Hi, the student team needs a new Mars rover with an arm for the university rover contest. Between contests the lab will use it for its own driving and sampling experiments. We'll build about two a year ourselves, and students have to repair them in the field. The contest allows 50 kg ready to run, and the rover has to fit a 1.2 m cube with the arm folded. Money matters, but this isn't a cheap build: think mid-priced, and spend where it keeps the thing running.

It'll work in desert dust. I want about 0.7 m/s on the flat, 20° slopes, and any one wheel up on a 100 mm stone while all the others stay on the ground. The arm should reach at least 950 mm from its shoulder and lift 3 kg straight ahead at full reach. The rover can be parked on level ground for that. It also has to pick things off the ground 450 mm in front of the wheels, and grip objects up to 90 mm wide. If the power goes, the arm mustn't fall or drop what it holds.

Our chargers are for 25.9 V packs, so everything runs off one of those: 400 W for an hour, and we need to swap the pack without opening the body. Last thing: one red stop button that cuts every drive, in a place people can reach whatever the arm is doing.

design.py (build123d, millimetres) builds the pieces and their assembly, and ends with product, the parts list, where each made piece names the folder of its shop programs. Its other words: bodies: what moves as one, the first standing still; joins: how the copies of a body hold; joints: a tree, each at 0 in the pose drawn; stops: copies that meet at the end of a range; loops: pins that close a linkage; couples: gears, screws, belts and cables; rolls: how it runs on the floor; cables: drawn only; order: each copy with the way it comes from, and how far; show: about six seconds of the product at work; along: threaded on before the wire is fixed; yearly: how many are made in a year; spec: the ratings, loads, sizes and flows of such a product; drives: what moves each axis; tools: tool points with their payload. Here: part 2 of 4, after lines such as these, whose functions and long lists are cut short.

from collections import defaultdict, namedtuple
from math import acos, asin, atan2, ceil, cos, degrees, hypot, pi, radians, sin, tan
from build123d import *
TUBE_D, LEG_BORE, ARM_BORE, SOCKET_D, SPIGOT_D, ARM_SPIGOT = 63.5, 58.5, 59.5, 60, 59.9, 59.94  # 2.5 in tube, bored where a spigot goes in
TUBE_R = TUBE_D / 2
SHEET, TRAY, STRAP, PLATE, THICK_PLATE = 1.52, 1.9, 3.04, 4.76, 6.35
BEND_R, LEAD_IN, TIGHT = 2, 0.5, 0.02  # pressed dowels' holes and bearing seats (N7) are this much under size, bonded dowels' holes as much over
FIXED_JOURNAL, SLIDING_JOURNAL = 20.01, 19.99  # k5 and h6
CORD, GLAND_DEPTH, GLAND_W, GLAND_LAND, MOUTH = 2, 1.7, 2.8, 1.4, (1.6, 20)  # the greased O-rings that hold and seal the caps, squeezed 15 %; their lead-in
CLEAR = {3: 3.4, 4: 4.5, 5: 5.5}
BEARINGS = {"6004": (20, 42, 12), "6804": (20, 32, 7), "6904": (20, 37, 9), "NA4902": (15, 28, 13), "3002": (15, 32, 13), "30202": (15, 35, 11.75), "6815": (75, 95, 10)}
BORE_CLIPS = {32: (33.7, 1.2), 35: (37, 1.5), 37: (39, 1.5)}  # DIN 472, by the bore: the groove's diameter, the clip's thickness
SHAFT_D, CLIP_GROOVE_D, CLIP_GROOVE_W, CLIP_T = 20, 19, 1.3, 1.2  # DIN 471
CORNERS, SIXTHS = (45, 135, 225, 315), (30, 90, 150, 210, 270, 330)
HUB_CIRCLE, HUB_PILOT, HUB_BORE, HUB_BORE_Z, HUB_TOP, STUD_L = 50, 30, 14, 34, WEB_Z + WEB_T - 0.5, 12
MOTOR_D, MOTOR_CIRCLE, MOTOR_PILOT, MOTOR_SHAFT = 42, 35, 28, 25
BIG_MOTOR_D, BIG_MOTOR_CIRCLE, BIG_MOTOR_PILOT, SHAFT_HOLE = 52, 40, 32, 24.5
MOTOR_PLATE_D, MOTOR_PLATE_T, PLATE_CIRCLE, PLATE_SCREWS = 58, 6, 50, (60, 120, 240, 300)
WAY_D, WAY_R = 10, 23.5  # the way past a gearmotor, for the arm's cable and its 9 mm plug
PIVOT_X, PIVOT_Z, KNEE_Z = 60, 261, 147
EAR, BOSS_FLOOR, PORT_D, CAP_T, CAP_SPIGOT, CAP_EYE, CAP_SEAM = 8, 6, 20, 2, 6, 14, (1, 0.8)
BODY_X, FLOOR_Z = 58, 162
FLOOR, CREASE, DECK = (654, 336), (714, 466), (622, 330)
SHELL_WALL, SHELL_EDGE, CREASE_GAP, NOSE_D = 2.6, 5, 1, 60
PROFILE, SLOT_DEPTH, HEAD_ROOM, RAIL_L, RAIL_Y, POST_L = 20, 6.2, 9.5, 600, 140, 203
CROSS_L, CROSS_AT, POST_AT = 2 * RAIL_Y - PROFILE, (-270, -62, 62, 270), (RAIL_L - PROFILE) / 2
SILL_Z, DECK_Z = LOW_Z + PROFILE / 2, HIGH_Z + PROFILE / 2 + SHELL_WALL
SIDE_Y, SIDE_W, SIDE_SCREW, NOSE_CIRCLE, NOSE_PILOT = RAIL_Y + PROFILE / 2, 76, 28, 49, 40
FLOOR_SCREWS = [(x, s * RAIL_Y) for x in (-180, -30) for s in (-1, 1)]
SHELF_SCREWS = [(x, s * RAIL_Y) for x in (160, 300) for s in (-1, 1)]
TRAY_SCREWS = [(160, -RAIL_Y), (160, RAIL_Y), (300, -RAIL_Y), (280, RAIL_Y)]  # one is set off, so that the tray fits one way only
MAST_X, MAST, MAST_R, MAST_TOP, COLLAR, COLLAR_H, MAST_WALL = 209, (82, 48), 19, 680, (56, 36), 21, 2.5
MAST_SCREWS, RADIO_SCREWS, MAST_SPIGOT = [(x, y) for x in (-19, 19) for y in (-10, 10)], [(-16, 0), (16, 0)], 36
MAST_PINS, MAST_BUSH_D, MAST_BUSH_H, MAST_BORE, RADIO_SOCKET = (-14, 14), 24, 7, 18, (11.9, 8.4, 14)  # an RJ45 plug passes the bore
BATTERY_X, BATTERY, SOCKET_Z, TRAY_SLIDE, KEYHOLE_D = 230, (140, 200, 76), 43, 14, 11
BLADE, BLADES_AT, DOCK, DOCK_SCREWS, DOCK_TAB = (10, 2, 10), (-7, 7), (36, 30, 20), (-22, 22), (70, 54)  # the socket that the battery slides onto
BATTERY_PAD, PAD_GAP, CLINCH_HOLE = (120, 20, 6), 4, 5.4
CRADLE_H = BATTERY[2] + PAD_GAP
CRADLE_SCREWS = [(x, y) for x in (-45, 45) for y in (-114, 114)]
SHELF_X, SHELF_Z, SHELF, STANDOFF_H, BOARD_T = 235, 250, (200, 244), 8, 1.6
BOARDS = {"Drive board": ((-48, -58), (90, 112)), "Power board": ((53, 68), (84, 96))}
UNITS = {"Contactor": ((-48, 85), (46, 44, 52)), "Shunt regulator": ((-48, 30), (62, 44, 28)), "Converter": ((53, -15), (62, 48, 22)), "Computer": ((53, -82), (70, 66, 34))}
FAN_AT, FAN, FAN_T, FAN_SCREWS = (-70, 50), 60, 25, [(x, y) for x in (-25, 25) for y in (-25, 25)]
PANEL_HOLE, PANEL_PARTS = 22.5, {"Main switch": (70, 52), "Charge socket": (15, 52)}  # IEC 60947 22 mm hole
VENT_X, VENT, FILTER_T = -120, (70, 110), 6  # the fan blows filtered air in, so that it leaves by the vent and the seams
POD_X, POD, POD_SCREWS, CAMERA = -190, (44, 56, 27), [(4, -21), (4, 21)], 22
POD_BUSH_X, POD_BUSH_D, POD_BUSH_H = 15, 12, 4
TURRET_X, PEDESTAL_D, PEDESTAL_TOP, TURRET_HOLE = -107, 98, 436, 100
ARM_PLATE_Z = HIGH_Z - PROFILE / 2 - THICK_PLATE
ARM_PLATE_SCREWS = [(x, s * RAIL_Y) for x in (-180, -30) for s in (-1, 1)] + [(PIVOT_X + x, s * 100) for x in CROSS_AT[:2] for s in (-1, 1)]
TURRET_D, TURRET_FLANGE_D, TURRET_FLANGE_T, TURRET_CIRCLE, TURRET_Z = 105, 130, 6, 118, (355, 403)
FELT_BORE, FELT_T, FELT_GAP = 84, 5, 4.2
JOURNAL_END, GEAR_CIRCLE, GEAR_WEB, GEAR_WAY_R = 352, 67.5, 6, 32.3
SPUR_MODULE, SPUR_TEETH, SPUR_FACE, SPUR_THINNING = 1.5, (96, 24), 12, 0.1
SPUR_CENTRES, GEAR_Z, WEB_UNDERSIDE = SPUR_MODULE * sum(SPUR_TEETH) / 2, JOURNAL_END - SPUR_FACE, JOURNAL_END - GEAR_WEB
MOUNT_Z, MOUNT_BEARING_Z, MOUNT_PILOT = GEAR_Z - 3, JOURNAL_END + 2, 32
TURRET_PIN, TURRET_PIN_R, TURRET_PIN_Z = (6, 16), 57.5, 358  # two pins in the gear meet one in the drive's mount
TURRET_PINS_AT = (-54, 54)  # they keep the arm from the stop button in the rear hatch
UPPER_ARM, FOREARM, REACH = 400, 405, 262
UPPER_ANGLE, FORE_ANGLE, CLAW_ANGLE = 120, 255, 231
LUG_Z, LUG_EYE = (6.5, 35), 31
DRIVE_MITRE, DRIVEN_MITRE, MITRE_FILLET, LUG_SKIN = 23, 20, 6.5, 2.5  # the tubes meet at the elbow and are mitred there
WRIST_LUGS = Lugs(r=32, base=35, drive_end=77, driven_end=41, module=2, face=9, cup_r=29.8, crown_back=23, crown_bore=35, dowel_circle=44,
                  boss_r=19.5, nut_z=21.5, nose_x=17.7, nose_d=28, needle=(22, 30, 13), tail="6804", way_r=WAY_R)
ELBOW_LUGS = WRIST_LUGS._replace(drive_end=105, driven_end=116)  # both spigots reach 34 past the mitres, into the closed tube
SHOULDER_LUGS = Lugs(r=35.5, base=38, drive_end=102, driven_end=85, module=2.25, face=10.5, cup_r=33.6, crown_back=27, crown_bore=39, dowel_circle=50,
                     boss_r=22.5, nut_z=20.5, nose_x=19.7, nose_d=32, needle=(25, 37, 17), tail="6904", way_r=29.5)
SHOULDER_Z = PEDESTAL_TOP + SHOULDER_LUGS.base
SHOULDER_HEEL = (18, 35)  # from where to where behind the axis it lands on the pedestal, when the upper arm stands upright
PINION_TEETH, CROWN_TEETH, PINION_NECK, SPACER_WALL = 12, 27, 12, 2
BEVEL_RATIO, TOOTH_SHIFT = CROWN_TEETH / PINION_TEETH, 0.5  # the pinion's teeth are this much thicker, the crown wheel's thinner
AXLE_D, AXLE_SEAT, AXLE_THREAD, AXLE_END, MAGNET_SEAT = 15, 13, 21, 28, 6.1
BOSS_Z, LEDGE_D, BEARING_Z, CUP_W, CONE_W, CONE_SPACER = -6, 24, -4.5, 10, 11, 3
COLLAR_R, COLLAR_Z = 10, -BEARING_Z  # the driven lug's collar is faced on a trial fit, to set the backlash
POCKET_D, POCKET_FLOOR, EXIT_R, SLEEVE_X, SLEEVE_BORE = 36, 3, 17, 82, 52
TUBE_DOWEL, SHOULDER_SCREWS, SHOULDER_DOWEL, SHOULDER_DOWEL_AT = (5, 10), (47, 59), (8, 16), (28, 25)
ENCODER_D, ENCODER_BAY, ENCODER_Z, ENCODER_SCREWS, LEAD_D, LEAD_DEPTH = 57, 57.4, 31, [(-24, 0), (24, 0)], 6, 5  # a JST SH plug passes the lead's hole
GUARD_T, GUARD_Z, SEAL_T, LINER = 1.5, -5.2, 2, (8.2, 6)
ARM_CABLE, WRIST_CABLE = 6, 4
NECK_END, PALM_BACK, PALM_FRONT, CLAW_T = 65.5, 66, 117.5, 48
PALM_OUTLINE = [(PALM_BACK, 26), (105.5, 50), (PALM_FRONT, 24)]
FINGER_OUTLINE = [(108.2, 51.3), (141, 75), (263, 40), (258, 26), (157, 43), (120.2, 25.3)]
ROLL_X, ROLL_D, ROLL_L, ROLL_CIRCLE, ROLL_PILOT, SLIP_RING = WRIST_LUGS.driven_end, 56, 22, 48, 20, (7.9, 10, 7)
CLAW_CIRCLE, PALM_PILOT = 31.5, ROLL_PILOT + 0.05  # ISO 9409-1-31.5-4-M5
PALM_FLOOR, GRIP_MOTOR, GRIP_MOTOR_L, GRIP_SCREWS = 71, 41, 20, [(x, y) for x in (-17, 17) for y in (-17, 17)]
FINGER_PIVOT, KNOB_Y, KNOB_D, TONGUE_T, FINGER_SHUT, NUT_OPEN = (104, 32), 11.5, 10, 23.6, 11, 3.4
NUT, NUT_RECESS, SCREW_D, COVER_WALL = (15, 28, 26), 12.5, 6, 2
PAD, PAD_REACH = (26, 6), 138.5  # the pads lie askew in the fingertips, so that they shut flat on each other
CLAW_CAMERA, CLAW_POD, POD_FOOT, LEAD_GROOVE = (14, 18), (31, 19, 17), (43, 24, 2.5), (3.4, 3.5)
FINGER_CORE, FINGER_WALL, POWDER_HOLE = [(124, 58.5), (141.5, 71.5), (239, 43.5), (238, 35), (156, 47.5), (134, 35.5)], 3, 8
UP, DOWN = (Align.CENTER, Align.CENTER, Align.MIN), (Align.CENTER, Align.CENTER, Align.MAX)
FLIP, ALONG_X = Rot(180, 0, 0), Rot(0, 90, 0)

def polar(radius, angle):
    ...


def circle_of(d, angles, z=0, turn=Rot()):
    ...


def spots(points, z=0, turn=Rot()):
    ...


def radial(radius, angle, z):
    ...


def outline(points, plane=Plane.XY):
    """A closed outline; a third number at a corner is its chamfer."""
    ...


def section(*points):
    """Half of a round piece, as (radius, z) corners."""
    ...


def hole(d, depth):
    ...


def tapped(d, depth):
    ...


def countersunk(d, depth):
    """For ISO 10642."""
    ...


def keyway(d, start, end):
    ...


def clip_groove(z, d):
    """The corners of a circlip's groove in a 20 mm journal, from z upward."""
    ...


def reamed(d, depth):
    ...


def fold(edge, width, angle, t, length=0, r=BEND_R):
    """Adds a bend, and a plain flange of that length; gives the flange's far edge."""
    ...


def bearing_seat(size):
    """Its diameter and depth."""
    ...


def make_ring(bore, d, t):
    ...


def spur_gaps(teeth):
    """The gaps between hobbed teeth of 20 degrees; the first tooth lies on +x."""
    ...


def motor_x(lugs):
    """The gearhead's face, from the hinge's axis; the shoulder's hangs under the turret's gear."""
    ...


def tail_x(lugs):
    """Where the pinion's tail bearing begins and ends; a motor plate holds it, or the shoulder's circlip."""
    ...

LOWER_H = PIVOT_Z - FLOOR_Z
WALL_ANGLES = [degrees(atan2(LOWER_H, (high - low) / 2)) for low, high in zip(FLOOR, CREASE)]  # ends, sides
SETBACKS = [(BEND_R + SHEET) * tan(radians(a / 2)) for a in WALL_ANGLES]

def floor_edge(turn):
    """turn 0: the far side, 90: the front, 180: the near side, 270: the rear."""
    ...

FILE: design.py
def make_lower_shell():
    """Folded from one sheet; the four corner seams are closed with sealant."""
    with BuildPart() as part:
        with BuildSketch():
            Rectangle(*[size - 2 * back for size, back in zip(FLOOR, SETBACKS)])
            with Locations((BATTERY_X - BODY_X - TRAY_SLIDE / 2, 0)):
                RectangleRounded(BATTERY[0] + TRAY_SLIDE + 10, BATTERY[1] + 50, 6, mode=Mode.SUBTRACT)
            with Locations((VENT_X - BODY_X, 0)):  # air outlet
                with GridLocations(10, 0, 6, 1):
                    SlotOverall(VENT[1] - 20, 5, rotation=90, mode=Mode.SUBTRACT)
        extrude(amount=SHEET)
        for turn in (0, 90, 180, 270):
            k = turn % 180 == 0
            slope, other = radians(WALL_ANGLES[k]), radians(WALL_ANGLES[1 - k])
            start = fold(floor_edge(turn), FLOOR[1 - k] - 2 * SETBACKS[1 - k], WALL_ANGLES[k], SHEET)
            top = (LOWER_H - CREASE_GAP - SHEET * cos(slope)) / sin(slope) - SETBACKS[k]
            halves = [FLOOR[1 - k] / 2 + ((s + SETBACKS[k]) * sin(slope) + SHEET * cos(slope)) / tan(other) - SHEET / sin(other) - 0.15 for s in (0, top)]
            with BuildSketch(Plane(start)):
                Polygon((-halves[0], 0), (halves[0], 0), (halves[1], top), (-halves[1], top), align=None)
                if k:
                    with Locations(((PIVOT_X - BODY_X) * cos(radians(turn)), top)):
                        SlotOverall(2 * (NOSE_D / 2 + 1) / sin(slope), NOSE_D + 3, rotation=90, mode=Mode.SUBTRACT)
                if turn == 270:
                    with Locations(*PANEL_PARTS.values()):
                        Circle(PANEL_HOLE / 2, mode=Mode.SUBTRACT)
                    with Locations(FAN_AT):
                        with GridLocations(8, 0, 5, 1):
                            SlotOverall(42, 5, rotation=90, mode=Mode.SUBTRACT)
                        with Locations(FAN_SCREWS):
                            Circle(CLEAR[4] / 2, mode=Mode.SUBTRACT)
            extrude(amount=SHEET)
        with Locations((-BODY_X, 0, SHEET)):
            with Locations(FLOOR_SCREWS + TRAY_SCREWS):
                hole(CLEAR[5], SHEET)
            with Locations([(POD_X + x, y) for x, y in POD_SCREWS]):
                hole(CLEAR[4], SHEET)
            with Locations((POD_X + POD_BUSH_X, 0)):
                hole(POD_BUSH_D, SHEET)
    return part.part


def make_mast():
    height = MAST_TOP - DECK_Z - COLLAR_H
    with BuildPart() as part:
        for wall, mode in ((0, Mode.ADD), (MAST_WALL, Mode.SUBTRACT)):
            with BuildPart(mode=mode) as post:
                with BuildSketch():
                    RectangleRounded(MAST[0] - 2 * wall, MAST[1] - 2 * wall, MAST_R - wall)
                extrude(amount=height - wall)
                fillet(post.faces().sort_by(Axis.Z)[-1].edges(), MAST_R - 2 - wall)
        with Locations([Pos(x, MAST[1] / 2, MAST_SPIGOT / 2) * Rot(-90, 0, 0) for x in MAST_PINS]):
            hole(CLEAR[3], MAST_WALL + 1)
    return part.part


def make_mast_foot():
    inset = MAST_WALL + 0.25
    with BuildPart() as part:
        with BuildSketch():
            RectangleRounded(*COLLAR, 10)
        extrude(amount=COLLAR_H)
        with BuildSketch(Plane.XY.offset(COLLAR_H)):
            RectangleRounded(MAST[0] - 2 * inset, MAST[1] - 2 * inset, MAST_R - inset)
        extrude(amount=MAST_SPIGOT)
        chamfer(part.faces().sort_by(Axis.Z)[-1].edges(), 1)
        Cylinder(MAST_BUSH_D / 2 - 0.25, MAST_BUSH_H, align=DOWN)  # a bush that locates it and lines the deck's hole
        with Locations(Pos(0, 0, -MAST_BUSH_H) * FLIP):
            hole(MAST_BORE, MAST_BUSH_H + COLLAR_H + MAST_SPIGOT)
        with Locations(spots(MAST_SCREWS, 0, FLIP)):
            hole(5, 10)
        with Locations(spots(RADIO_SCREWS, 0, FLIP)):
            hole(CLEAR[3], COLLAR_H + MAST_SPIGOT)
            hole(6.5, COLLAR_H + MAST_SPIGOT - 6)
        with Locations([Pos(x, MAST[1] / 2 - inset, COLLAR_H + MAST_SPIGOT / 2) * Rot(-90, 0, 0) for x in MAST_PINS]):
            hole(4, 7)
    return part.part


def make_mast_plate():
    with BuildPart() as part:
        with BuildSketch():
            RectangleRounded(90, 2 * RAIL_Y - PROFILE - 10, 10)
            Circle(MAST_BUSH_D / 2, mode=Mode.SUBTRACT)
        extrude(amount=STRAP)
        with Locations(spots(MAST_SCREWS, STRAP)):
            hole(CLEAR[4], STRAP)
    return part.part


def make_camera_pod():
    """Hangs under the floor, z = 0; the camera looks to the front."""
    with BuildPart() as part:
        with BuildSketch():
            RectangleRounded(*POD[:2], 6)
        extrude(amount=-POD[2])
        chamfer(part.faces().sort_by(Axis.Z)[0].edges(), 3)
        with Locations((-POD[0] / 2 + 3 + (CAMERA + 4.6) / 2, 0)):
            Box(CAMERA + 4.6, CAMERA + 0.6, CAMERA + 0.3, align=DOWN, mode=Mode.SUBTRACT)
        with Locations((12, 0, -2)):
            Box(14, 10, 16, align=DOWN, mode=Mode.SUBTRACT)
        with Locations((POD_BUSH_X, 0, POD_BUSH_H)):  # a bush that lines the floor's hole
            Cylinder(POD_BUSH_D / 2 - 0.25, POD_BUSH_H, align=DOWN)
            hole(8, POD_BUSH_H + 3)
        with Locations(Pos(-POD[0] / 2, 0, -CAMERA / 2 - 0.3) * Rot(0, -90, 0)):
            hole(14, 4)
        with Locations(POD_SCREWS):
            hole(5, 9)
    return part.part


# ================================================================ trays and electrics
def make_belly_tray():
    """Its keyholes go over four slackened screws, on which it hangs and slides rearward onto the battery's socket."""
    with BuildPart() as part:
        with BuildSketch():
            RectangleRounded(BATTERY[0] + 56, 2 * RAIL_Y + 24, 10)
            with Locations([(x - BATTERY_X, y) for x, y in TRAY_SCREWS]):
                SlotCenterPoint((TRAY_SLIDE / 2, 0), (0, 0), CLEAR[5], mode=Mode.SUBTRACT)
                with Locations((TRAY_SLIDE, 0)):
                    Circle(KEYHOLE_D / 2, mode=Mode.SUBTRACT)
        extrude(amount=STRAP)
        with Locations(spots(CRADLE_SCREWS, STRAP)):
            hole(CLEAR[4], STRAP)
    return part.part


def make_battery_cradle():
    """z = 0 lies on the foam pads that press the battery down."""
    length, width = BATTERY[0] + 1 - 2 * BEND_R, BATTERY[1] + 1 - 2 * BEND_R
    with BuildPart() as part:
        with BuildSketch():
            Rectangle(length, width)
            RectangleRounded(length - 50, width - 60, 10, mode=Mode.SUBTRACT)
        extrude(amount=SHEET)
        for turn in (0, 180):
            wall = fold(Rot(0, 0, turn) * Pos(0, width / 2), length - 16, -90, SHEET, CRADLE_H - 2 * BEND_R - SHEET)
            fold(wall, length - 16, 90, SHEET, 18)
            fold(Rot(0, 0, turn + 90) * Pos(0, length / 2), width - 60, -90, SHEET, 16)
        with Locations(spots(CRADLE_SCREWS, SHEET - CRADLE_H)):
            hole(CLINCH_HOLE, SHEET)
    return part.part


def board_holes(name):
    length, width = BOARDS[name][1]
    return [(x * (length / 2 - 5), y * (width / 2 - 5)) for x in (-1, 1) for y in ((-1, 0, 1) if width > 100 else (-1, 1))]


def unit_holes(name):
    return [(x * (UNITS[name][1][0] / 2 + 5), 0) for x in (-1, 1)]


DOCK_AT = Pos(SHELF[0] / 2 + BEND_R, 0, FLOOR_Z + SOCKET_Z - SHELF_Z) * Rot(0, -90, 0)  # on the shelf's tab; z points to the battery


def make_shelf():
    with BuildPart() as part:
        Box(*SHELF, TRAY, align=UP)
        for turn in (0, 180):
            wall = fold(Rot(0, 0, turn) * Pos(0, SHELF[1] / 2), SHELF[0], -90, TRAY, SHELF_Z - SILL_Z - 2 * BEND_R - TRAY)
            with Locations(wall * Pos(0, -30, TRAY)):
                with GridLocations(60, 0, 3, 1):
                    hole(36, TRAY)
            fold(wall, SHELF[0], 90, TRAY, 21)
        fold(Rot(0, 0, -90) * Pos(0, SHELF[0] / 2), DOCK_TAB[0], -90, TRAY, DOCK_TAB[1])
        with Locations([DOCK_AT * Pos(0, y) for y in DOCK_SCREWS]):
            hole(CLINCH_HOLE, TRAY)
        with Locations([(x - SHELF_X, y, SILL_Z + TRAY - SHELF_Z) for x, y in SHELF_SCREWS]):
            hole(CLEAR[5], TRAY)
        with Locations([(at[0] + x, at[1] + y, TRAY) for name, (at, _) in BOARDS.items() for x, y in board_holes(name)]):
            hole(4.2, TRAY)
        with Locations([(at[0] + x, at[1] + y, TRAY) for name, (at, _) in UNITS.items() for x, y in unit_holes(name)]):
            hole(CLINCH_HOLE, TRAY)
    return part.part


def make_board(name):
    with BuildPart() as part:
        with BuildSketch():
            RectangleRounded(*BOARDS[name][1], 3)
            with Locations(board_holes(name)):
                Circle(1.6, mode=Mode.SUBTRACT)
        extrude(amount=BOARD_T)
    return part.part


def make_unit(name):
    """A cased unit on two ears: finned, or with the contactor's studs."""
    length, width, height = UNITS[name][1]
    with BuildPart() as part:
        with BuildSketch():
            RectangleRounded(length + 20, 16, 4)
        extrude(amount=3)
        with BuildSketch():
            RectangleRounded(length, width, 4)
        extrude(amount=height)
        with Locations((0, 0, height)):
            if name == "Contactor":
                with Locations((0, -11), (0, 11)):
                    Cylinder(3, 10, align=UP)
            else:
                with GridLocations(0, 6, 1, 6):
                    Box(length, 3.5, 6, align=DOWN, mode=Mode.SUBTRACT)
        with Locations(spots(unit_holes(name), 3)):
            hole(CLEAR[4], 3)
    return part.part


def make_battery():
    with BuildPart() as part:
        Box(*BATTERY, align=UP)
        fillet(part.edges(), 4)
        with Locations([(BATTERY[0] / 2, y, SOCKET_Z) for y in BLADES_AT]):  # its contacts lie sunk in two slots
            Box(2 * BLADE[0], BLADE[1] + 0.2, BLADE[2] + 2, mode=Mode.SUBTRACT)
    return part.part


def make_battery_socket():
    length, width, height = DOCK
    with BuildPart() as part:
        with BuildSketch():
            RectangleRounded(height, 2 * DOCK_SCREWS[1] + 12, 3)
            with Locations([(0, y) for y in DOCK_SCREWS]):
                Circle(CLEAR[4] / 2, mode=Mode.SUBTRACT)
        extrude(amount=3)
        with BuildSketch():
            RectangleRounded(height, width, 3)
        extrude(amount=length)
        with Locations([(0, y, length) for y in BLADES_AT]):
            Box(*BLADE[::-1], align=UP)
    return part.part


def make_fan():
    with BuildPart() as part:
        with BuildSketch():
            RectangleRounded(FAN, FAN, 4)
            Circle(FAN / 2 - 1.5, mode=Mode.SUBTRACT)
            Circle(13)
            with PolarLocations(20, 7):
                Rectangle(19, 2, rotation=20)
            with Locations(FAN_SCREWS):
                Circle(2, mode=Mode.SUBTRACT)
        extrude(amount=FAN_T)
    return part.part


def make_fan_filter():
    with BuildPart() as part:
        with BuildSketch():
            RectangleRounded(FAN, FAN, 4)
            with Locations(FAN_SCREWS):
                Circle(CLEAR[4] / 2, mode=Mode.SUBTRACT)
        extrude(amount=FILTER_T)
        with BuildSketch():  # the grid that carries the fleece
            Circle(FAN / 2 - 2)
            with PolarLocations(0, 3):
                Rectangle(FAN, 1.5, mode=Mode.SUBTRACT)
        extrude(amount=FILTER_T, mode=Mode.SUBTRACT)
    return part.part


def make_panel_part(head, height):
    """Goes through a 22 mm hole from outside, z = 0."""
    with BuildPart() as part:
        revolve(section((0, -32), (9, -32), (9, -14), (11, -14, LEAD_IN), (11, 0), (14.5, 0), (14.5, 5, 1), (10, 5), (10, height - 8), (head / 2, height - 8),
                        (head / 2, height, 2), (0, height)))
    return part.part


def make_radio():
    with BuildPart() as part:
        with BuildSketch():
            RectangleRounded(52, 24, 6)
        extrude(amount=185)
        Box(*RADIO_SOCKET, align=UP, mode=Mode.SUBTRACT)
        with Locations(spots(RADIO_SCREWS, 0, FLIP)):
            hole(3, 8)
    return part.part


def make_camera(across=CAMERA, length=CAMERA):
    with BuildPart() as part:
        Box(across, across, length, align=DOWN)
        Cylinder(across / 2 - 3, 4, align=UP)
    return part.part


def make_pad(length, width, t):
    with BuildPart() as part:
        with BuildSketch():
            RectangleRounded(length, width, 1.5)
        extrude(amount=t)
    return part.part


# ================================================================ turret; z is the height above the ground
def make_arm_plate():
    front, back = PIVOT_X - POST_AT - TURRET_X - 2, PIVOT_X + CROSS_AT[1] + PROFILE / 2 - TURRET_X
    with BuildPart() as part:
        with BuildSketch() as sketch:
            half = [(back, SIDE_Y), (front + 14, SIDE_Y), (front + 14, 120), (front, 85)]
            Polygon(*half, *[(x, -y) for x, y in half[::-1]], align=None)
            fillet(sketch.vertices(), 5)
            Circle(TURRET_D / 2 + 0.15, mode=Mode.SUBTRACT)
            with Locations((5, -98), (5, 98)):
                RectangleRounded(140, 50, 15, mode=Mode.SUBTRACT)
        extrude(amount=THICK_PLATE)
        with Locations([(x - TURRET_X, y, THICK_PLATE) for x, y in ARM_PLATE_SCREWS]):
            hole(CLEAR[5], THICK_PLATE)
        with Locations(circle_of(TURRET_CIRCLE, SIXTHS, THICK_PLATE)):
            hole(5, THICK_PLATE)
        with Locations((-SPUR_CENTRES, 0, THICK_PLATE)):
            hole(MOUNT_PILOT + 0.3, THICK_PLATE)  # the countersunk screws centre the mount
            with Locations(circle_of(PLATE_CIRCLE, CORNERS)):
                countersunk(4, THICK_PLATE)
    return part.part


def make_turret_housing():
    seat, width = bearing_seat("6815")
    (low, high), r, flange = TURRET_Z, TURRET_D / 2, ARM_PLATE_Z + THICK_PLATE
    with BuildPart() as part:
        revolve(section((seat / 2, low, LEAD_IN), (r, low, 1), (r, flange), (TURRET_FLANGE_D / 2, flange, LEAD_IN), (TURRET_FLANGE_D / 2, flange + TURRET_FLANGE_T, LEAD_IN),
                        (r, flange + TURRET_FLANGE_T), (r, high, LEAD_IN), (seat / 2, high, LEAD_IN), (seat / 2, high - width), (45.5, high - width), (45.5, low + width), (seat / 2, low + width)))
        with Locations(circle_of(TURRET_CIRCLE, SIXTHS, flange + TURRET_FLANGE_T)):
            hole(CLEAR[5], TURRET_FLANGE_T)
    return part.part


PEDESTAL_SEAT = 40  # radius of the shoulder that bears on the upper bearing's inner ring
PEDESTAL_SCREWS = [radial(TUBE_R + 8, 90, SHOULDER_Z - x) for x in SHOULDER_SCREWS]
PEDESTAL_DOWEL = Pos(-SHOULDER_DOWEL_AT[0], SHOULDER_DOWEL_AT[1], PEDESTAL_TOP)
PEDESTAL_WAY = SHOULDER_LUGS.way_r + WAY_D / 2  # the floor of the cable's groove


def make_pedestal():
    journal, head = BEARINGS["6815"][0] / 2 + 0.005, TURRET_Z[1] + FELT_GAP  # k5
    with BuildPart() as part:
        revolve(section((SOCKET_D / 2, JOURNAL_END, LEAD_IN), (journal, JOURNAL_END, LEAD_IN), (journal, TURRET_Z[1]), (PEDESTAL_SEAT, TURRET_Z[1]), (PEDESTAL_SEAT, head),
                        (PEDESTAL_D / 2, head, LEAD_IN), (PEDESTAL_D / 2, PEDESTAL_TOP, 1), (SOCKET_D / 2, PEDESTAL_TOP, LEAD_IN)))
        with Locations(circle_of(GEAR_CIRCLE, SIXTHS, JOURNAL_END, FLIP)):
            tapped(4, 10)
        with Locations(PEDESTAL_SCREWS):
            hole(CLEAR[5], 12)
            Cylinder(5, 10, align=UP, mode=Mode.SUBTRACT)
        with Locations(PEDESTAL_DOWEL):
            reamed(SHOULDER_DOWEL[0] - TIGHT, SHOULDER_DOWEL[1] / 2)
        with Locations((PEDESTAL_WAY / 2, 0, JOURNAL_END)):
            Box(PEDESTAL_WAY, WAY_D, PEDESTAL_TOP - JOURNAL_END, align=UP, mode=Mode.SUBTRACT)
    return part.part


def make_felt_ring():
    return make_ring(FELT_BORE, TURRET_D - 1, FELT_T)


def make_turret_gear():
    """Its collar holds the pedestal's lower bearing, and its web carries the shoulder's gearmotor."""
    tip, collar, pilot = SPUR_MODULE * (SPUR_TEETH[0] / 2 + 1), BEARINGS["6815"][0] / 2 + 0.03, BIG_MOTOR_PILOT / 2 + 0.02
    with BuildPart() as part:
        revolve(section((tip - 9, GEAR_Z, LEAD_IN), (tip, GEAR_Z), (tip, JOURNAL_END), (PEDESTAL_SEAT + 0.5, JOURNAL_END), (PEDESTAL_SEAT + 0.5, TURRET_Z[0]), (collar, TURRET_Z[0], LEAD_IN),
                        (collar, JOURNAL_END), (SHAFT_HOLE / 2, JOURNAL_END), (SHAFT_HOLE / 2, WEB_UNDERSIDE + 2.5), (pilot, WEB_UNDERSIDE + 2.5), (pilot, WEB_UNDERSIDE, 0.3), (tip - 9, WEB_UNDERSIDE)))
        extrude(Pos(0, 0, GEAR_Z) * spur_gaps(SPUR_TEETH[0]), SPUR_FACE, dir=(0, 0, 1), mode=Mode.SUBTRACT)
        with Locations((0, 0, JOURNAL_END)):
            with Locations(circle_of(GEAR_CIRCLE, SIXTHS)):
                hole(CLEAR[4], GEAR_WEB)
            with Locations(circle_of(BIG_MOTOR_CIRCLE, CORNERS)):
                countersunk(5, GEAR_WEB)
            with Locations((GEAR_WAY_R, 0)):
                hole(WAY_D, GEAR_WEB)
            with Locations(circle_of(2 * TURRET_PIN_R, TURRET_PINS_AT)):
                hole(TURRET_PIN[0] - TIGHT, GEAR_WEB)
    return part.part


MOUNT_CLIP_Z = MOUNT_BEARING_Z + BEARINGS["6804"][2]


def make_turret_pinion():
    """Keyed to the gearhead's shaft; its stub runs in the mount's bearing, which takes most of the teeth's force."""
    tip, low, high, stub, end = SPUR_MODULE * (SPUR_TEETH[1] / 2 + 1), GEAR_Z - 1, JOURNAL_END + 1, SLIDING_JOURNAL / 2, MOUNT_CLIP_Z + 3.5
    with BuildPart() as part:
        revolve(section((4, low, 0.3), (tip, low), (tip, high), (11.5, high), (11.5, MOUNT_BEARING_Z), (stub, MOUNT_BEARING_Z), *clip_groove(MOUNT_CLIP_Z, SLIDING_JOURNAL),
                        (stub, end, LEAD_IN), (4, end, 0.3)))
        extrude(Pos(0, 0, low) * spur_gaps(SPUR_TEETH[1]), high - low, dir=(0, 0, 1), mode=Mode.SUBTRACT)
        keyway(8, low, end)
    return part.part


def mount_window():
    with BuildSketch(mode=Mode.PRIVATE) as sketch:
        with Locations((SPUR_CENTRES, 0)):
            Circle(SPUR_MODULE * (SPUR_TEETH[0] / 2 + 1) + 1)
    return sketch.sketch


MOUNT_PIN = radial(SPUR_CENTRES - TURRET_PIN_R + TURRET_PIN[0] / 2 - TURRET_PIN[1], 0, TURRET_PIN_Z)


def make_turret_mount(drilled=True):
    """Hangs under the arm plate, and carries the turret's gearmotor and its pinion's bearing."""
    seat, r, room = bearing_seat("6804")[0] / 2, MOTOR_PLATE_D / 2, SPUR_MODULE * (SPUR_TEETH[1] / 2 + 1) + 1
    with BuildPart() as part:
        revolve(section((room, MOUNT_Z, LEAD_IN), (r, MOUNT_Z, LEAD_IN), (r, ARM_PLATE_Z, LEAD_IN), (MOUNT_PILOT / 2, ARM_PLATE_Z), (MOUNT_PILOT / 2, ARM_PLATE_Z + 3, LEAD_IN), (14, ARM_PLATE_Z + 3),
                        (14, MOUNT_CLIP_Z), (seat, MOUNT_CLIP_Z), (seat, MOUNT_BEARING_Z, LEAD_IN), (room, MOUNT_BEARING_Z)))
        if drilled:
            extrude(Pos(0, 0, MOUNT_Z) * mount_window(), JOURNAL_END + 1 - MOUNT_Z, dir=(0, 0, 1), mode=Mode.SUBTRACT)
            with Locations(circle_of(PLATE_CIRCLE, PLATE_SCREWS, MOUNT_Z, FLIP) + circle_of(PLATE_CIRCLE, CORNERS, ARM_PLATE_Z)):
                tapped(4, 11)
            with Locations(radial(r, 0, TURRET_PIN_Z)):
                reamed(TURRET_PIN[0] - TIGHT, r - MOUNT_PIN.position.X)
    return part.part


# ================================================================ arm; a lug's x runs along its link, z out of the hinge, and the elbow folds toward +y
def lug_outline(lugs):
    with BuildSketch(mode=Mode.PRIVATE) as sketch:
        Circle(lugs.r)
        with Locations((lugs.base / 2, 0)):
            Rectangle(lugs.base, 2 * lugs.r)
    return sketch.sketch


def mitre_outline(angle):
    """The room that the other link needs when the elbow is folded."""
    with BuildSketch(mode=Mode.PRIVATE) as sketch:
        Polygon((0, 0), polar(130, angle), (0, 130), align=None)
        Circle(ELBOW_LUGS.r + 0.05, mode=Mode.SUBTRACT)
        fillet(sketch.vertices().sort_by_distance(polar(ELBOW_LUGS.r, angle))[0], MITRE_FILLET)
    return sketch.sketch


def lug_blank(lugs, end, mitre):
    extrude(Pos(0, 0, LUG_Z[0]) * lug_outline(lugs), LUG_Z[1] - LUG_Z[0], dir=(0, 0, 1))
    revolve(outline([(lugs.base, 0), (end, 0), (end, ARM_SPIGOT / 2, LEAD_IN), (lugs.base, ARM_SPIGOT / 2)]), Axis.X)
    if lugs is ELBOW_LUGS:
        extrude(Pos(0, 0, LUG_Z[1] - LUG_SKIN) * mitre_outline(mitre), 2 * LUG_Z[1], dir=(0, 0, -1), mode=Mode.SUBTRACT)


def spigot_holes(lugs, end, clear=9):
    """Along a spigot in a tube: a screw, the dowel, a screw."""
    first, last = lugs.base + clear, end - 9
    return first, (first + last) / 2, last


def driven_holes(lugs):
    """The forearm's screws keep clear of the drive lug's corner when the elbow is folded."""
    return spigot_holes(lugs, SLEEVE_X, 19) if lugs is ELBOW_LUGS else spigot_holes(lugs, lugs.driven_end)


def drill_spigot(holes, turn=Rot()):
    first, dowel, last = [turn * Pos(x, 0, ARM_SPIGOT / 2) for x in holes]
    with Locations(first, last):
        tapped(5, 8)
    with Locations(dowel):
        reamed(TUBE_DOWEL[0] - TIGHT, TUBE_DOWEL[1] - 1)


def motor_seat(lugs):
    return Plane((motor_x(lugs), 0, 0), x_dir=(0, -1, 0), z_dir=(-1, 0, 0)).location


def lead_y(lugs):
    return -lugs.boss_r - LEAD_D / 2 - 0.05


def lead_slot(lugs):
    with BuildSketch(mode=Mode.PRIVATE) as sketch:
        SlotCenterPoint((0, -14), (0, lead_y(lugs)), LEAD_D + 0.2)
    return sketch.sketch


def bore_clip(size, z):
    """The corners of a circlip's groove in a bearing's seat, from z upward."""
    seat, (d, t) = bearing_seat(size)[0] / 2, BORE_CLIPS[BEARINGS[size][1]]
    return (seat, z), (d / 2, z), (d / 2, z + t + 0.1), (seat, z + t + 0.1)


CUP_CLIP_Z, STEP_Z = BEARING_Z + BEARINGS["30202"][2], BEARING_Z + BEARINGS["NA4902"][2]


def needle_end(lugs):
    return lugs.base + 1 + lugs.needle[2]


def spacer_bore(lugs):
    """Between a pinion's bearings; eased for the needle bearing to pass, where the tail bearing is the larger."""
    return min(lugs.needle[1] + 0.5, bearing_seat(lugs.tail)[0])


def make_bearing_spacer(lugs):
    """Between the outer rings of a pinion's bearings; it keeps the needle bearing on its shoulder."""
    r, bore, length = round(spacer_bore(lugs) - 0.1, 1) / 2, lugs.needle[1] / 2 - SPACER_WALL, tail_x(lugs)[0] - needle_end(lugs) - 0.1
    with BuildPart() as part:
        revolve(section((bore, 0, 0.3), (r, 0, 0.3), (r, length, 0.3), (bore, length, 0.3)))
    return part.part


def make_drive_lug(lugs):
    """Carries the pinion, the hinge's bearings and its encoder."""
    (start, stop), shoulder = tail_x(lugs), lugs is SHOULDER_LUGS
    tail, needle = bearing_seat(lugs.tail)[0] / 2, (lugs.needle[1] - TIGHT) / 2
    if shoulder:  # two tapered roller bearings, back to back on a circlip
        seat = bearing_seat("30202")[0] / 2
        bearings, shank = [(seat, BOSS_Z, LEAD_IN), *bore_clip("30202", CUP_CLIP_Z)], bore_clip(lugs.tail, stop)
    else:  # a needle bearing next to the gears, and a double-row bearing that takes their thrust
        seat, first = bearing_seat("3002")[0] / 2, bearing_seat("NA4902")[0] / 2
        bearings = [(LEDGE_D / 2, BOSS_Z), (LEDGE_D / 2, BEARING_Z), (first, BEARING_Z), (first, STEP_Z), (seat, STEP_Z), *bore_clip("3002", lugs.nut_z)]
        shank = [(needle, needle_end(lugs)), (spacer_bore(lugs) / 2, needle_end(lugs)), (spacer_bore(lugs) / 2, start), (tail, start)]
    with BuildPart() as part:
        lug_blank(lugs, lugs.drive_end, DRIVE_MITRE)
        with Locations((0, 0, BOSS_Z)):
            Cylinder(lugs.boss_r, LUG_Z[0] - BOSS_Z, align=UP)
        revolve(section((0, BOSS_Z), (lugs.boss_r - 1, BOSS_Z - 1), (lugs.boss_r - 1, BOSS_Z), *bearings, (seat, ENCODER_Z, LEAD_IN), (ENCODER_BAY / 2, ENCODER_Z), (ENCODER_BAY / 2, LUG_Z[1]), (0, LUG_Z[1])),
                mode=Mode.SUBTRACT)
        revolve(ALONG_X * section((0, lugs.nose_x), (lugs.nose_d / 2, lugs.nose_x), (lugs.nose_d / 2, lugs.base + 1), (needle, lugs.base + 1), *shank, (tail, lugs.drive_end - LEAD_IN),
                                  (tail + LEAD_IN, lugs.drive_end), (0, lugs.drive_end)), Axis.X, mode=Mode.SUBTRACT)
        with Locations(Pos(lugs.drive_end, -lugs.way_r) * ALONG_X):
            hole(WAY_D, lugs.drive_end - lugs.base)
        if shoulder:
            with Locations([(x, 0, ARM_SPIGOT / 2) for x in SHOULDER_SCREWS]):
                tapped(5, 8)
            with Locations(Pos(lugs.base, *SHOULDER_DOWEL_AT) * ALONG_X):
                reamed(SHOULDER_DOWEL[0] + TIGHT, SHOULDER_DOWEL[1] / 2 + 1)
        else:
            drill_spigot(spigot_holes(lugs, lugs.drive_end))
            with Locations([motor_seat(lugs) * place for place in circle_of(PLATE_CIRCLE, PLATE_SCREWS, MOTOR_PLATE_T, FLIP)]):
                tapped(4, 10)
        with Locations(spots(ENCODER_SCREWS, ENCODER_Z)):
            tapped(3, 7)
        extrude(Pos(0, 0, ENCODER_Z) * lead_slot(lugs), LEAD_DEPTH, dir=(0, 0, -1), mode=Mode.SUBTRACT)
        with Locations((0, lead_y(lugs), ENCODER_Z)):
            hole(LEAD_D, ENCODER_Z - LUG_Z[0])
    return part.part


def exit_y(lugs):
    """Where the cable enters a driven lug; at the wrist, on the roll's axis."""
    return 0 if lugs is WRIST_LUGS else -EXIT_R


def pocket_y(lugs):
    return min(exit_y(lugs) + WAY_D, 0)


def make_driven_lug(lugs):
    """A cup round the crown wheel, with the deep eye that takes the axle's head."""
    end, floor = lugs.driven_end, lugs.base + POCKET_FLOOR
    with BuildPart() as part:
        lug_blank(lugs, end, DRIVEN_MITRE)
        if lugs is SHOULDER_LUGS:  # the heel, in line with the solid floor behind the crown wheel
            with Locations((-lugs.base, -SHOULDER_HEEL[1], lugs.crown_back)):
                Box(lugs.base, SHOULDER_HEEL[1] - SHOULDER_HEEL[0], LUG_Z[1] - lugs.crown_back, align=(Align.MIN, Align.MIN, Align.MIN))
        revolve(section((lugs.crown_bore / 2, lugs.crown_back), (lugs.cup_r, lugs.crown_back), (lugs.cup_r, LUG_Z[0]), (lugs.crown_bore / 2, LUG_Z[0])), mode=Mode.SUBTRACT)
        with Locations((0, 0, COLLAR_Z)):  # bears on the bearing's inner ring
            Cylinder(COLLAR_R, LUG_Z[0] - COLLAR_Z, align=UP)
        with Locations((0, 0, LUG_Z[1])):
            hole(LUG_EYE, LUG_Z[1] - AXLE_SEAT)
            Cone(LUG_EYE / 2 - 1, LUG_EYE / 2 + LEAD_IN, 1 + LEAD_IN, align=DOWN, mode=Mode.SUBTRACT)
            hole(AXLE_D, LUG_Z[1])
        with Locations(circle_of(lugs.dowel_circle, CORNERS, lugs.crown_back, FLIP)):
            reamed(4 - TIGHT, 5)
        with Locations(Pos(end, pocket_y(lugs)) * ALONG_X):  # room for the cable; at the wrist, for the branch to roll drive and slip ring
            hole(POCKET_D, end - floor)
        with Locations(Pos(floor, exit_y(lugs)) * ALONG_X):
            hole(WAY_D, POCKET_FLOOR)
        if lugs is WRIST_LUGS:
            with Locations([Pos(end, 0) * ALONG_X * place for place in circle_of(ROLL_CIRCLE, CORNERS)]):
                tapped(3, 7.5)
        else:
            drill_spigot(driven_holes(lugs), FLIP)
        if lugs is ELBOW_LUGS:
            with Locations(Pos(end, 0) * ALONG_X):
                hole(SLEEVE_BORE, end - SLEEVE_X)
    return part.part


def tube_mitre(start, way, angle):
    """The cut beside a hinge at z = start, as a triangle in y and z."""
    return outline([(0, start), (130 * sin(radians(angle)), start + way * 130 * cos(radians(angle))), (130, start)], Plane.YZ)


TUBES = {  # length, the lugs at its first and its last end, its mitre
    "Upper arm tube": (UPPER_ARM, SHOULDER_LUGS, ELBOW_LUGS, tube_mitre(UPPER_ARM, -1, DRIVE_MITRE)),
    "Forearm tube": (FOREARM, ELBOW_LUGS, WRIST_LUGS, tube_mitre(0, 1, DRIVEN_MITRE)),
}


def tube_holes(name):
    """Screw, dowel and screw at each end."""
    length, first, last, _ = TUBES[name]
    return [[radial(TUBE_R, 0, z) for z in holes] for holes in (driven_holes(first), [length - x for x in spigot_holes(last, last.drive_end)])]


def make_bored_tube(name):
    length, first, last, _ = TUBES[name]
    start, end = [[(ARM_BORE / 2, deep + 2), (SOCKET_D / 2, deep + 1), (SOCKET_D / 2, lugs.base, LEAD_IN), (TUBE_R, lugs.base)] for lugs, deep in ((first, first.driven_end), (last, last.drive_end))]
    with BuildPart() as part:
        revolve(section(*start, *[(r, length - z, *lead_in) for r, z, *lead_in in end[::-1]]))
    return part.part


def make_arm_tube(name):
    with BuildPart() as part:
        add(make_bored_tube(name))
        extrude(TUBES[name][3], TUBE_D, both=True, mode=Mode.SUBTRACT)
        for first, dowel, last in tube_holes(name):
            with Locations(first, last):
                hole(CLEAR[5], 4)
            with Locations(dowel):
                hole(TUBE_DOWEL[0] + TIGHT, 4)
    return part.part


def make_hinge_axle():
    r = AXLE_D / 2 - 0.005
    with BuildPart() as part:
        revolve(section((0, -AXLE_SEAT - 3), (12, -AXLE_SEAT - 3, LEAD_IN), (12, -AXLE_SEAT), (r, -AXLE_SEAT), (r, AXLE_THREAD - 2, LEAD_IN), (5.2, AXLE_THREAD - 2), (5.2, AXLE_THREAD),
                        (6, AXLE_THREAD), (6, AXLE_END, 0.7), (MAGNET_SEAT / 2, AXLE_END), (MAGNET_SEAT / 2, AXLE_END - 2.5), (0, AXLE_END - 2.5)))
        with Locations(circle_of(18, (90, 270), -AXLE_SEAT - 3, FLIP)):  # for a pin spanner
            hole(2.5, 3)
    return part.part


def guard_width(lugs):
    return lugs.nose_d + 5


def make_gear_guard(lugs):
    """With its felt and the pinion's collar it shuts the gears in, which run in grease."""
    height = LUG_Z[0] - BOSS_Z
    with BuildPart() as part:
        with BuildSketch(Plane.XY.offset(BOSS_Z)):
            with Locations(((lugs.r + 0.5) / 2, 0)):
                Rectangle(lugs.r + 0.5, guard_width(lugs))
            Circle(lugs.base - 0.5, mode=Mode.INTERSECT)
            Circle(lugs.boss_r + GUARD_T)
        extrude(amount=height)
        with Locations((0, 0, GUARD_Z)):
            Cylinder(lugs.r, GUARD_T, align=UP)
        with BuildSketch(Plane.XY.offset(BOSS_Z)):  # room for the pinion's head, its neck and the boss
            with Locations((lugs.r / 2, 0)):
                Rectangle(lugs.r, lugs.nose_d + 1)
            Circle(lugs.cup_r + 0.8, mode=Mode.INTERSECT)
            with Locations((lugs.r, 0)):
                Rectangle(lugs.r, PINION_NECK + 0.8)
            Circle(lugs.boss_r + 0.1)
        extrude(amount=height, mode=Mode.SUBTRACT)
        with Locations((0, lead_y(lugs), LUG_Z[0])):
            Box(LEAD_D + 1, LEAD_D + 2, 4, align=DOWN, mode=Mode.SUBTRACT)
    return part.part


def make_gear_seal(lugs):
    """Felt on the guard; it wipes the rim of the driven lug's cup."""
    with BuildPart() as part:
        with BuildSketch():
            Circle(lugs.r)
            Circle(lugs.cup_r - 2, mode=Mode.SUBTRACT)
            with Locations((lugs.r, 0)):
                Rectangle(lugs.r, guard_width(lugs), mode=Mode.SUBTRACT)
        extrude(amount=SEAL_T)
    return part.part

def make_cable_liner():
    """Slit, to go over the cable; its flared mouth, toward +z, lets the cable slide."""
    bore, length = LINER
    r = WAY_D / 2 - 0.05
    with BuildPart() as part:
        revolve(section((bore / 2, -length), (r, -length), (r, 0), (r + 1.25, 0), (r + 1.25, 2), (r + 0.3, 2), (bore / 2 + 0.3, 1), (bore / 2, -0.3)))
        with Locations((0, WAY_D / 2)):
            Box(1, WAY_D, 3 * length, mode=Mode.SUBTRACT)
    return part.part


def make_cable_grommet(cable):
    """Grips the cable in a driven lug's floor."""
    r = WAY_D / 2
    with BuildPart() as part:
        revolve(section((cable / 2, -1.5, 0.8), (r + 0.6, -1.5, LEAD_IN), (r + 0.6, 0), (r, 0), (r, POCKET_FLOOR), (r + 1, POCKET_FLOOR), (r + 1, POCKET_FLOOR + 1.5, LEAD_IN), (cable / 2, POCKET_FLOOR + 1.5)))
    return part.part


def make_encoder_board():
    with BuildPart() as part:
        with BuildSketch():
            Circle(ENCODER_D / 2)
            with Locations(ENCODER_SCREWS):
                Circle(1.6, mode=Mode.SUBTRACT)
        extrude(amount=BOARD_T)
    return part.part


def make_encoder_cap():
    height = LUG_Z[1] - ENCODER_Z - BOARD_T
    with BuildPart() as part:
        revolve(section((0, 0), (ENCODER_D / 2, 0, LEAD_IN), (ENCODER_D / 2, height), (LUG_EYE / 2, height), (LUG_EYE / 2, 1.2), (0, 1.2)))
        with Locations(spots(ENCODER_SCREWS, height)):
            countersunk(3, height)
    return part.part


# ================================================================ neck and claw; x runs from the wrist's axis to the fingertips
def make_neck():
    with BuildPart() as part:
        revolve(section((SOCKET_D / 2, WRIST_LUGS.base, LEAD_IN), (TUBE_R, WRIST_LUGS.base), (TUBE_R, NECK_END, LEAD_IN), (SOCKET_D / 2, NECK_END)))
    return part.part


def make_roll_actuator():
    with BuildPart() as part:
        revolve(section((4, 0), (ROLL_D / 2, 0, LEAD_IN), (ROLL_D / 2, ROLL_L, LEAD_IN), (20.1, ROLL_L), (20.1, 10), (4, 10)))
        with Locations(circle_of(ROLL_CIRCLE, CORNERS, ROLL_L)):
            hole(CLEAR[3], ROLL_L)
            hole(6, 3)
    return part.part


def make_roll_output():
    face = PALM_BACK - ROLL_X
    with BuildPart() as part:
        revolve(section((4, 10.1), (20, 10.1), (20, face, LEAD_IN), (ROLL_PILOT / 2, face), (ROLL_PILOT / 2, face + 1.5, 0.3), (4, face + 1.5)))
        with Locations(circle_of(CLAW_CIRCLE, CORNERS, face)):
            hole(5, 9)
    return part.part


COVER_SCREWS = [(FINGER_PIVOT[0], y) for y in (-8, 8)]


def palm_pocket():
    with BuildSketch(Plane.YZ, mode=Mode.PRIVATE) as sketch:
        RectangleRounded(GRIP_MOTOR + 0.4, GRIP_MOTOR + 0.4, 5)
    return sketch.sketch


TONGUE_FLOOR = 95.5


def tongue_pocket():
    with BuildSketch(Plane.YZ, mode=Mode.PRIVATE) as sketch:
        RectangleRounded(2 * FINGER_PIVOT[1] + 20, TONGUE_T + 0.6, 3.3)
    return sketch.sketch


def lead_groove():
    """In the palm's back, from the roll's bore to the camera."""
    with BuildSketch(Plane.YZ, mode=Mode.PRIVATE) as sketch:
        SlotCenterPoint((0, -CLAW_T / 4 - 1), (0, -CLAW_T / 2), LEAD_GROOVE[0])
    return sketch.sketch


def palm_outline():
    return outline(PALM_OUTLINE + [(x, -y) for x, y in PALM_OUTLINE[::-1]])


def make_palm():
    with BuildPart() as part:
        extrude(palm_outline(), CLAW_T / 2, both=True)
        for pocket, floor in ((palm_pocket(), PALM_FLOOR), (tongue_pocket(), TONGUE_FLOOR)):
            extrude(Pos(floor, 0) * pocket, CLAW_T, dir=(1, 0, 0), mode=Mode.SUBTRACT)
        with Locations(Pos(PALM_BACK, 0) * Rot(0, -90, 0)):
            hole(PALM_PILOT, 2)
            hole(10, PALM_FLOOR - PALM_BACK)
        with Locations(Pos(PALM_FLOOR, 0) * ALONG_X):
            with Locations(circle_of(CLAW_CIRCLE, CORNERS)):
                countersunk(5, PALM_FLOOR - PALM_BACK)
            with Locations(GRIP_SCREWS):
                hole(3, PALM_FLOOR - PALM_BACK)
        with Locations([Pos(FINGER_PIVOT[0], s * FINGER_PIVOT[1], -CLAW_T / 2) * FLIP for s in (-1, 1)]):  # from the far side
            reamed(5 - TIGHT, 42)
        with Locations(spots(COVER_SCREWS, -CLAW_T / 2, FLIP)):
            hole(CLEAR[3], 4)
        extrude(Pos(PALM_BACK, 0) * lead_groove(), LEAD_GROOVE[1], dir=(1, 0, 0), mode=Mode.SUBTRACT)
    return part.part


POD_LENS = Pos(PALM_BACK + CLAW_POD[0] - 2, 0, -(CLAW_T + CLAW_CAMERA[0]) / 2 - 0.2) * ALONG_X


def make_claw_pod():
    """Holds a camera on the palm's far side, looking along the fingers"""
    across = CLAW_CAMERA[0] + 0.4
    with BuildPart() as part:
        for length, width, height in (POD_FOOT, CLAW_POD):
            with BuildSketch(Plane.XY.offset(-CLAW_T / 2)):
                with Locations((PALM_BACK + length / 2, 0)):
                    RectangleRounded(length, width, 2)
            extrude(amount=-height)
        with Locations((PALM_BACK + 1.2, 0, -CLAW_T / 2)):
            Box(CLAW_POD[0] - 3, across, across, align=(Align.MIN, Align.CENTER, Align.MAX), mode=Mode.SUBTRACT)
        with Locations(POD_LENS * Pos(0, 0, 2)):
            hole(CLAW_CAMERA[0] - 5.6, 3)
        with Locations(spots(COVER_SCREWS, -CLAW_T / 2)):
            hole(CLEAR[3], POD_FOOT[2])
    return part.part


def make_grip_actuator():
    with BuildPart() as part:
        with BuildSketch():
            RectangleRounded(GRIP_MOTOR, GRIP_MOTOR, 5)
        extrude(amount=GRIP_MOTOR_L)
        with Locations((0, 0, GRIP_MOTOR_L)):
            hole(16.2, 10)
            with Locations(GRIP_SCREWS):
                hole(CLEAR[3], GRIP_MOTOR_L)
                Box(8, 8, 4, align=DOWN, mode=Mode.SUBTRACT)
    return part.part


SPINDLE_END = PALM_FRONT - COVER_WALL - 1 - PALM_FLOOR


def make_grip_spindle():
    with BuildPart() as part:
        revolve(section((0, GRIP_MOTOR_L - 9.9), (8, GRIP_MOTOR_L - 9.9), (8, GRIP_MOTOR_L), (SCREW_D / 2, GRIP_MOTOR_L), (SCREW_D / 2, SPINDLE_END, 0.8), (0, SPINDLE_END)))
    return part.part


def nut_outline():
    with BuildSketch(mode=Mode.PRIVATE) as sketch:
        Rectangle(*NUT[:2])
        with Locations((0, KNOB_Y + 1.5), (0, -KNOB_Y - 1.5)):
            RectangleRounded(KNOB_D + 0.2, KNOB_D + 4, 3.3, mode=Mode.SUBTRACT)
    return sketch.sketch


def make_claw_nut():
    with BuildPart() as part:
        extrude(nut_outline(), NUT[2] / 2, both=True)
        with Locations(Pos(NUT[0] / 2, 0) * ALONG_X):
            hole(SCREW_D, NUT[0])
            hole(NUT_RECESS, NUT_OPEN)  # its floor meets the stop nut when the claw is open
    return part.part


def make_palm_cover():
    """Closes the palm; its two legs guide the nut."""
    front, side = PALM_FRONT - COVER_WALL, GRIP_MOTOR / 2
    with BuildPart() as part:
        with BuildSketch(Plane.YZ.offset(front)):
            RectangleRounded(GRIP_MOTOR, GRIP_MOTOR, 5)
        extrude(amount=COVER_WALL)
        with BuildSketch(Plane.YZ.offset(front)):
            Rectangle(NUT[1], GRIP_MOTOR)
            Rectangle(NUT[1], NUT[2] + 0.4, mode=Mode.SUBTRACT)
        extrude(amount=PALM_FLOOR + GRIP_MOTOR_L - front)
        with Locations(spots(COVER_SCREWS, -side, FLIP)):
            hole(4, 5.8)
    return part.part


ROOT_ENDS = [Vector(*FINGER_OUTLINE[k]) for k in (0, -1)]
FINGER_ROOT = Plane((ROOT_ENDS[0] + ROOT_ENDS[1]) / 2, x_dir=ROOT_ENDS[1] - ROOT_ENDS[0], z_dir=(ROOT_ENDS[1] - ROOT_ENDS[0]).rotate(Axis.Z, -90)).location
PAD_SEAT = Pos(*FINGER_PIVOT) * Rot(0, 0, FINGER_SHUT) * Pos(PAD_REACH, PAD[1] - FINGER_PIVOT[1]) * Rot(90, 0, 0)


def make_finger():
    x, y = FINGER_PIVOT
    with BuildPart() as part:
        extrude(outline(FINGER_OUTLINE), CLAW_T / 2, both=True)
        extrude(outline(FINGER_CORE), CLAW_T / 2 - FINGER_WALL, both=True, mode=Mode.SUBTRACT)
        for face, aside, depth in ((PAD_SEAT * Pos(POWDER_HOLE / 2 + 1 - PAD[0] / 2, 0), 10, 6), (FINGER_ROOT, 16.5, 19)):  # let the powder out
            with Locations([face * Pos(0, s * aside) for s in (-1, 1)]):
                hole(POWDER_HOLE, depth)
        with BuildSketch():  # tongue and lever
            with Locations(FINGER_PIVOT):
                Circle(7)
            Polygon((x, y - 7), (x + 18, y - 5), (x + 12, y + 7), (x, y + 7), align=None)
            Polygon((x - 3.2, KNOB_Y), (x + 3.2, KNOB_Y), (x + 6.9, y), (x - 6.9, y), align=None)
            with Locations((x, KNOB_Y)):
                Circle(KNOB_D / 2)
            with Locations(FINGER_PIVOT):
                Circle(2.6, mode=Mode.SUBTRACT)
        extrude(amount=TONGUE_T / 2, both=True)
        with Locations(PAD_SEAT):
            Box(2 * PAD[0], CLAW_T, 2 * PAD[1], align=UP, mode=Mode.SUBTRACT)
    return part.part


# ================================================================ standard parts
HEADS = {"Cap": {3: (5.5, 3), 4: (7, 4), 5: (8.5, 5)}, "Button": {3: (5.7, 1.65), 4: (7.6, 2.2), 5: (9.5, 2.75)}}
SCREW_STANDARDS = {"Cap": "ISO4762", "Button": "ISO7380", "Countersunk": "ISO10642"}


def make_screw(kind, d, length):
    with BuildPart() as part:
        if kind == "Countersunk":
            top, head = 0, [(d / 2, -0.62 * d), (1.12 * d, 0)]
        else:
            across, top = HEADS[kind][d]
            head = [(d / 2, 0), (across / 2, 0), *([(across / 2, top, d / 10)] if kind == "Cap" else [(across / 2, 0.15 * top), (0.4 * across, 0.62 * top), (0.22 * across, top)])]
        revolve(section((0, -length), (d / 2, -length, d / 10), *head, (0, top)))
        with BuildSketch(Plane.XY.offset(top)):
            RegularPolygon((0.39 if kind == "Cap" else 0.31) * d, 6, major_radius=False)
        extrude(amount=-0.4 * d, mode=Mode.SUBTRACT)
    return part.part


def make_bearing_ring(size, outer):
    bore, d, width = BEARINGS[size]
    split = round(bore + 0.32 * (d - bore), 1) / 2
    with BuildPart() as part:
        revolve(section((split + 0.25, 0), (d / 2, 0, 0.3), (d / 2, width, 0.3), (split + 0.25, width)) if outer else section((bore / 2, 0, 0.3), (split, 0), (split, width), (bore / 2, width, 0.3)))
    return part.part


def make_needle_bearing(lugs):
    """Without an inner ring."""
    bore, d, width = lugs.needle
    return make_ring(bore + 0.04, d, width)


def make_taper_ring(outer):
    """A 30202, from the back of its cup upward."""
    bore, d, width = BEARINGS["30202"]
    with BuildPart() as part:
        revolve(section((13.2, 0), (d / 2, 0, 0.5), (d / 2, CUP_W, 0.3), (15.5, CUP_W)) if outer else section((bore / 2, width - CONE_W, 0.3), (13.1, width - CONE_W), (15.6, width), (bore / 2, width, 0.5)))
    return part.part


def make_circlip(bore, d, t=CLIP_T, gap=3):
    with BuildPart() as part:
        add(make_ring(bore, d, t))
        with Locations((0, d / 2)):
            Box(gap, d, t, align=UP, mode=Mode.SUBTRACT)
    return part.part


def make_bore_clip(bore):
    return make_circlip(bore - 4.5, *BORE_CLIPS[bore])


def make_nut(d, across, height):
    with BuildPart() as part:
        with BuildSketch():
            RegularPolygon(across / 2, 6, major_radius=False)
            Circle(d / 2, mode=Mode.SUBTRACT)
        extrude(amount=height)
    return part.part


def make_pin(d, length):
    with BuildPart() as part:
        revolve(section((0, 0), (d / 2, 0, d / 10), (d / 2, length, d / 10), (0, length)))
    return part.part


def make_socket_pin(d, length, socket, depth):
    """A pull dowel, from z = 0 downward."""
    with BuildPart() as part:
        revolve(section((0, -length), (d / 2, -length, d / 10), (d / 2, 0, d / 10), (socket / 2, 0), (socket / 2, -depth), (0, -depth)))
    return part.part


def make_o_ring(bore):
    """As it lies in its groove, before that bore squeezes it."""
    with BuildPart() as part:
        Torus(bore / 2 - GLAND_DEPTH + CORD / 2, CORD / 2)
    return part.part


def make_insert(d, length):
    with BuildPart() as part:
        revolve(section((d / 2, 0), (d / 2 + 0.5, 0), (d / 2 + 0.5, -length), (d / 2, -length)))
    return part.part


def make_clinch_nut():
    with BuildPart() as part:
        revolve(section((2, -0.9), (2.7, -0.9), (2.7, 0), (3.95, 0), (3.95, 2), (2, 2)))
    return part.part


# ================================================================ where everything goes, and in what order
PLACES, BODIES, JOINS, SCREWS = defaultdict(list), defaultdict(list, body=[]), [], {}
X, Y, Z = Vector(1, 0, 0), Vector(0, 1, 0), Vector(0, 0, 1)


def frame(origin, z, x):
    return Plane(origin, x_dir=x, z_dir=z).location


def heading(angle):
    return Vector(cos(radians(angle)), 0, sin(radians(angle)))


def across(x, y, z, side, angle=90):
    """On a lateral axis: z points outward on that side, x to that angle in the side view."""
    return frame((x, side * y, z), Y * side, heading(angle))


def point(at, *xyz):
    return [round(v, 4) for v in (at * Pos(*xyz)).position]


def direction(at, way):
    return [round(v, 6) for v in ((at * Pos(way)).position - at.position).normalized()]


def join(how, piece, *others):
    JOINS.extend([piece, other, how] for other in others)


class Group:
    """What is put together on the bench; places and ways are given in its own frame."""

    def __init__(self, name, at=Location(), body="body"):
        self.name, self.at, self.body, self.steps = name, at, body, []

    def place(self, piece, place=Location(), body=None):
        PLACES[piece].append(self.at * place)
        name = f"{piece}-{len(PLACES[piece])}"
        BODIES[body or self.body].append(name)
        return name

    def step(self, names, way=None, travel=0):
        self.steps.append({"put": names, **({"from": direction(self.at, way), "travel": round(travel, 1)} if way else {})})
        return names

    def put(self, piece, place=Location(), way=None, travel=0, body=None):
        return self.step([self.place(piece, place, body)], way, travel)[0]

    def put_all(self, piece, places, way, travel):
        return self.step([self.place(piece, place) for place in places], way, travel)

    def fit(self, group, way=None, travel=0):
        self.steps.append({"group": group.name, "steps": group.steps})
        self.step(["@" + group.name], way, travel)

    def screws(self, kind, d, length, places, body=None):
        piece, ways = f"{kind} screw M{d}x{length}", defaultdict(list)
        SCREWS[piece] = kind, d, length
        for place in places:
            ways[tuple(direction(place, Z))].append(self.place(piece, place, body))
        for way, names in ways.items():
            self.step(names, Vector(way), length + 1)

    def by_path(self, *moves):
        """The last step's way, from its place outward."""
        self.steps[-1]["path"] = [[round(move.length * v, 3) for v in direction(self.at, move)] for move in moves]

    def bearing(self, size, place, way, travel, seat, shaft_body):
        outer, inner = self.place(f"Bearing {size} outer", place), self.place(f"Bearing {size} inner", place, shaft_body)
        self.step([outer, inner], way, travel)
        join("press", outer, seat)
        return inner


def gearmotor(kind, shaft, name, at, body, rotor_body):
    """A gearmotor on its plate; z = 0 is the gearhead's face."""
    group = Group(name, at, body)
    unit = group.step([group.place(f"{kind} gearmotor"), group.place(f"{kind} motor shaft", shaft, rotor_body)])
    group.put("Motor plate", way=Z, travel=MOTOR_SHAFT + 2)
    group.screws("Countersunk", 4, 12, circle_of(MOTOR_CIRCLE, CORNERS, MOTOR_PLATE_T))
    return group, unit


def push_cap(group, piece, at, host, body=None):
    """A cap with its O-ring, which is squeezed in the host's bore; z points outward."""
    ring, end = ("Hub O-ring", HUB_TOP - STUD_L) if piece == "Hub cap" else ("Cap O-ring", -CAP_SPIGOT)
    cap = Group(f"{piece.lower()} {len(PLACES[piece]) + 1}", at, body or group.body)
    name = cap.put(piece)
    seal = cap.put(ring, Pos(0, 0, end + GLAND_LAND + GLAND_W / 2), -Z, 6)
    join("snap", seal, name)
    group.fit(cap, Vector(direction(at, Z)), 62 if piece == "Hub cap" else 10)
    join("press", seal, host)


JOINTS, DRIVES, COUPLES, STOPS, LOOPS, CABLES, TYRES = [], [], [], [], [], [], []


def hinge(name, on, moves, at, axis, **more):
    JOINTS.append({"name": name, "type": "hinge", "on": on, "moves": moves, "at": [round(v, 4) for v in at], "axis": list(axis), **more})


def drive(joint, unit, rated, peak, speed, brake=False):
    DRIVES.append({"joint": joint, "by": unit, "rated": rated, "peak": peak, "speed": speed, "brake": brake})


SHOULDER = Vector(TURRET_X, 0, SHOULDER_Z)
ELBOW = SHOULDER + heading(UPPER_ANGLE) * UPPER_ARM
WRIST = ELBOW + heading(FORE_ANGLE) * FOREARM
Hinge = namedtuple("Hinge", "at lugs before after on moves cable range rated peak speed")  # before, after: the angles of its two links
HINGES = {
    "shoulder": Hinge(SHOULDER, SHOULDER_LUGS, 270, UPPER_ANGLE, "turret", "upper arm", ARM_CABLE, [-60, UPPER_ANGLE - 90], 65, 87, 20),
    "elbow": Hinge(ELBOW, ELBOW_LUGS, UPPER_ANGLE + 180, FORE_ANGLE, "upper arm", "forearm", ARM_CABLE, [-1, 149], 32, 48, 20),
    "wrist": Hinge(WRIST, WRIST_LUGS, FORE_ANGLE + 180, CLAW_ANGLE, "forearm", "wrist", WRIST_CABLE, [-114, 66], 16, 24, 45),
}
DRIVE_AT = {name: frame(h.at, Y, heading(h.before)) for name, h in HINGES.items()}
DRIVEN_AT = {name: frame(h.at, -Y, heading(h.after)) for name, h in HINGES.items()}
MESHES = {name: ALONG_X * Rot(0, 0, BEVEL_RATIO * (h.before - h.after + 180 / CROWN_TEETH)) for name, h in HINGES.items()}


def keyed_shaft(name):
    """A hinge's motor shaft in its gearmotor, turned to the pinion's keyway."""
    lugs = HINGES[name].lugs
    return motor_seat(lugs).inverse() * MESHES[name] * Pos(0, 0, motor_x(lugs)) * FLIP
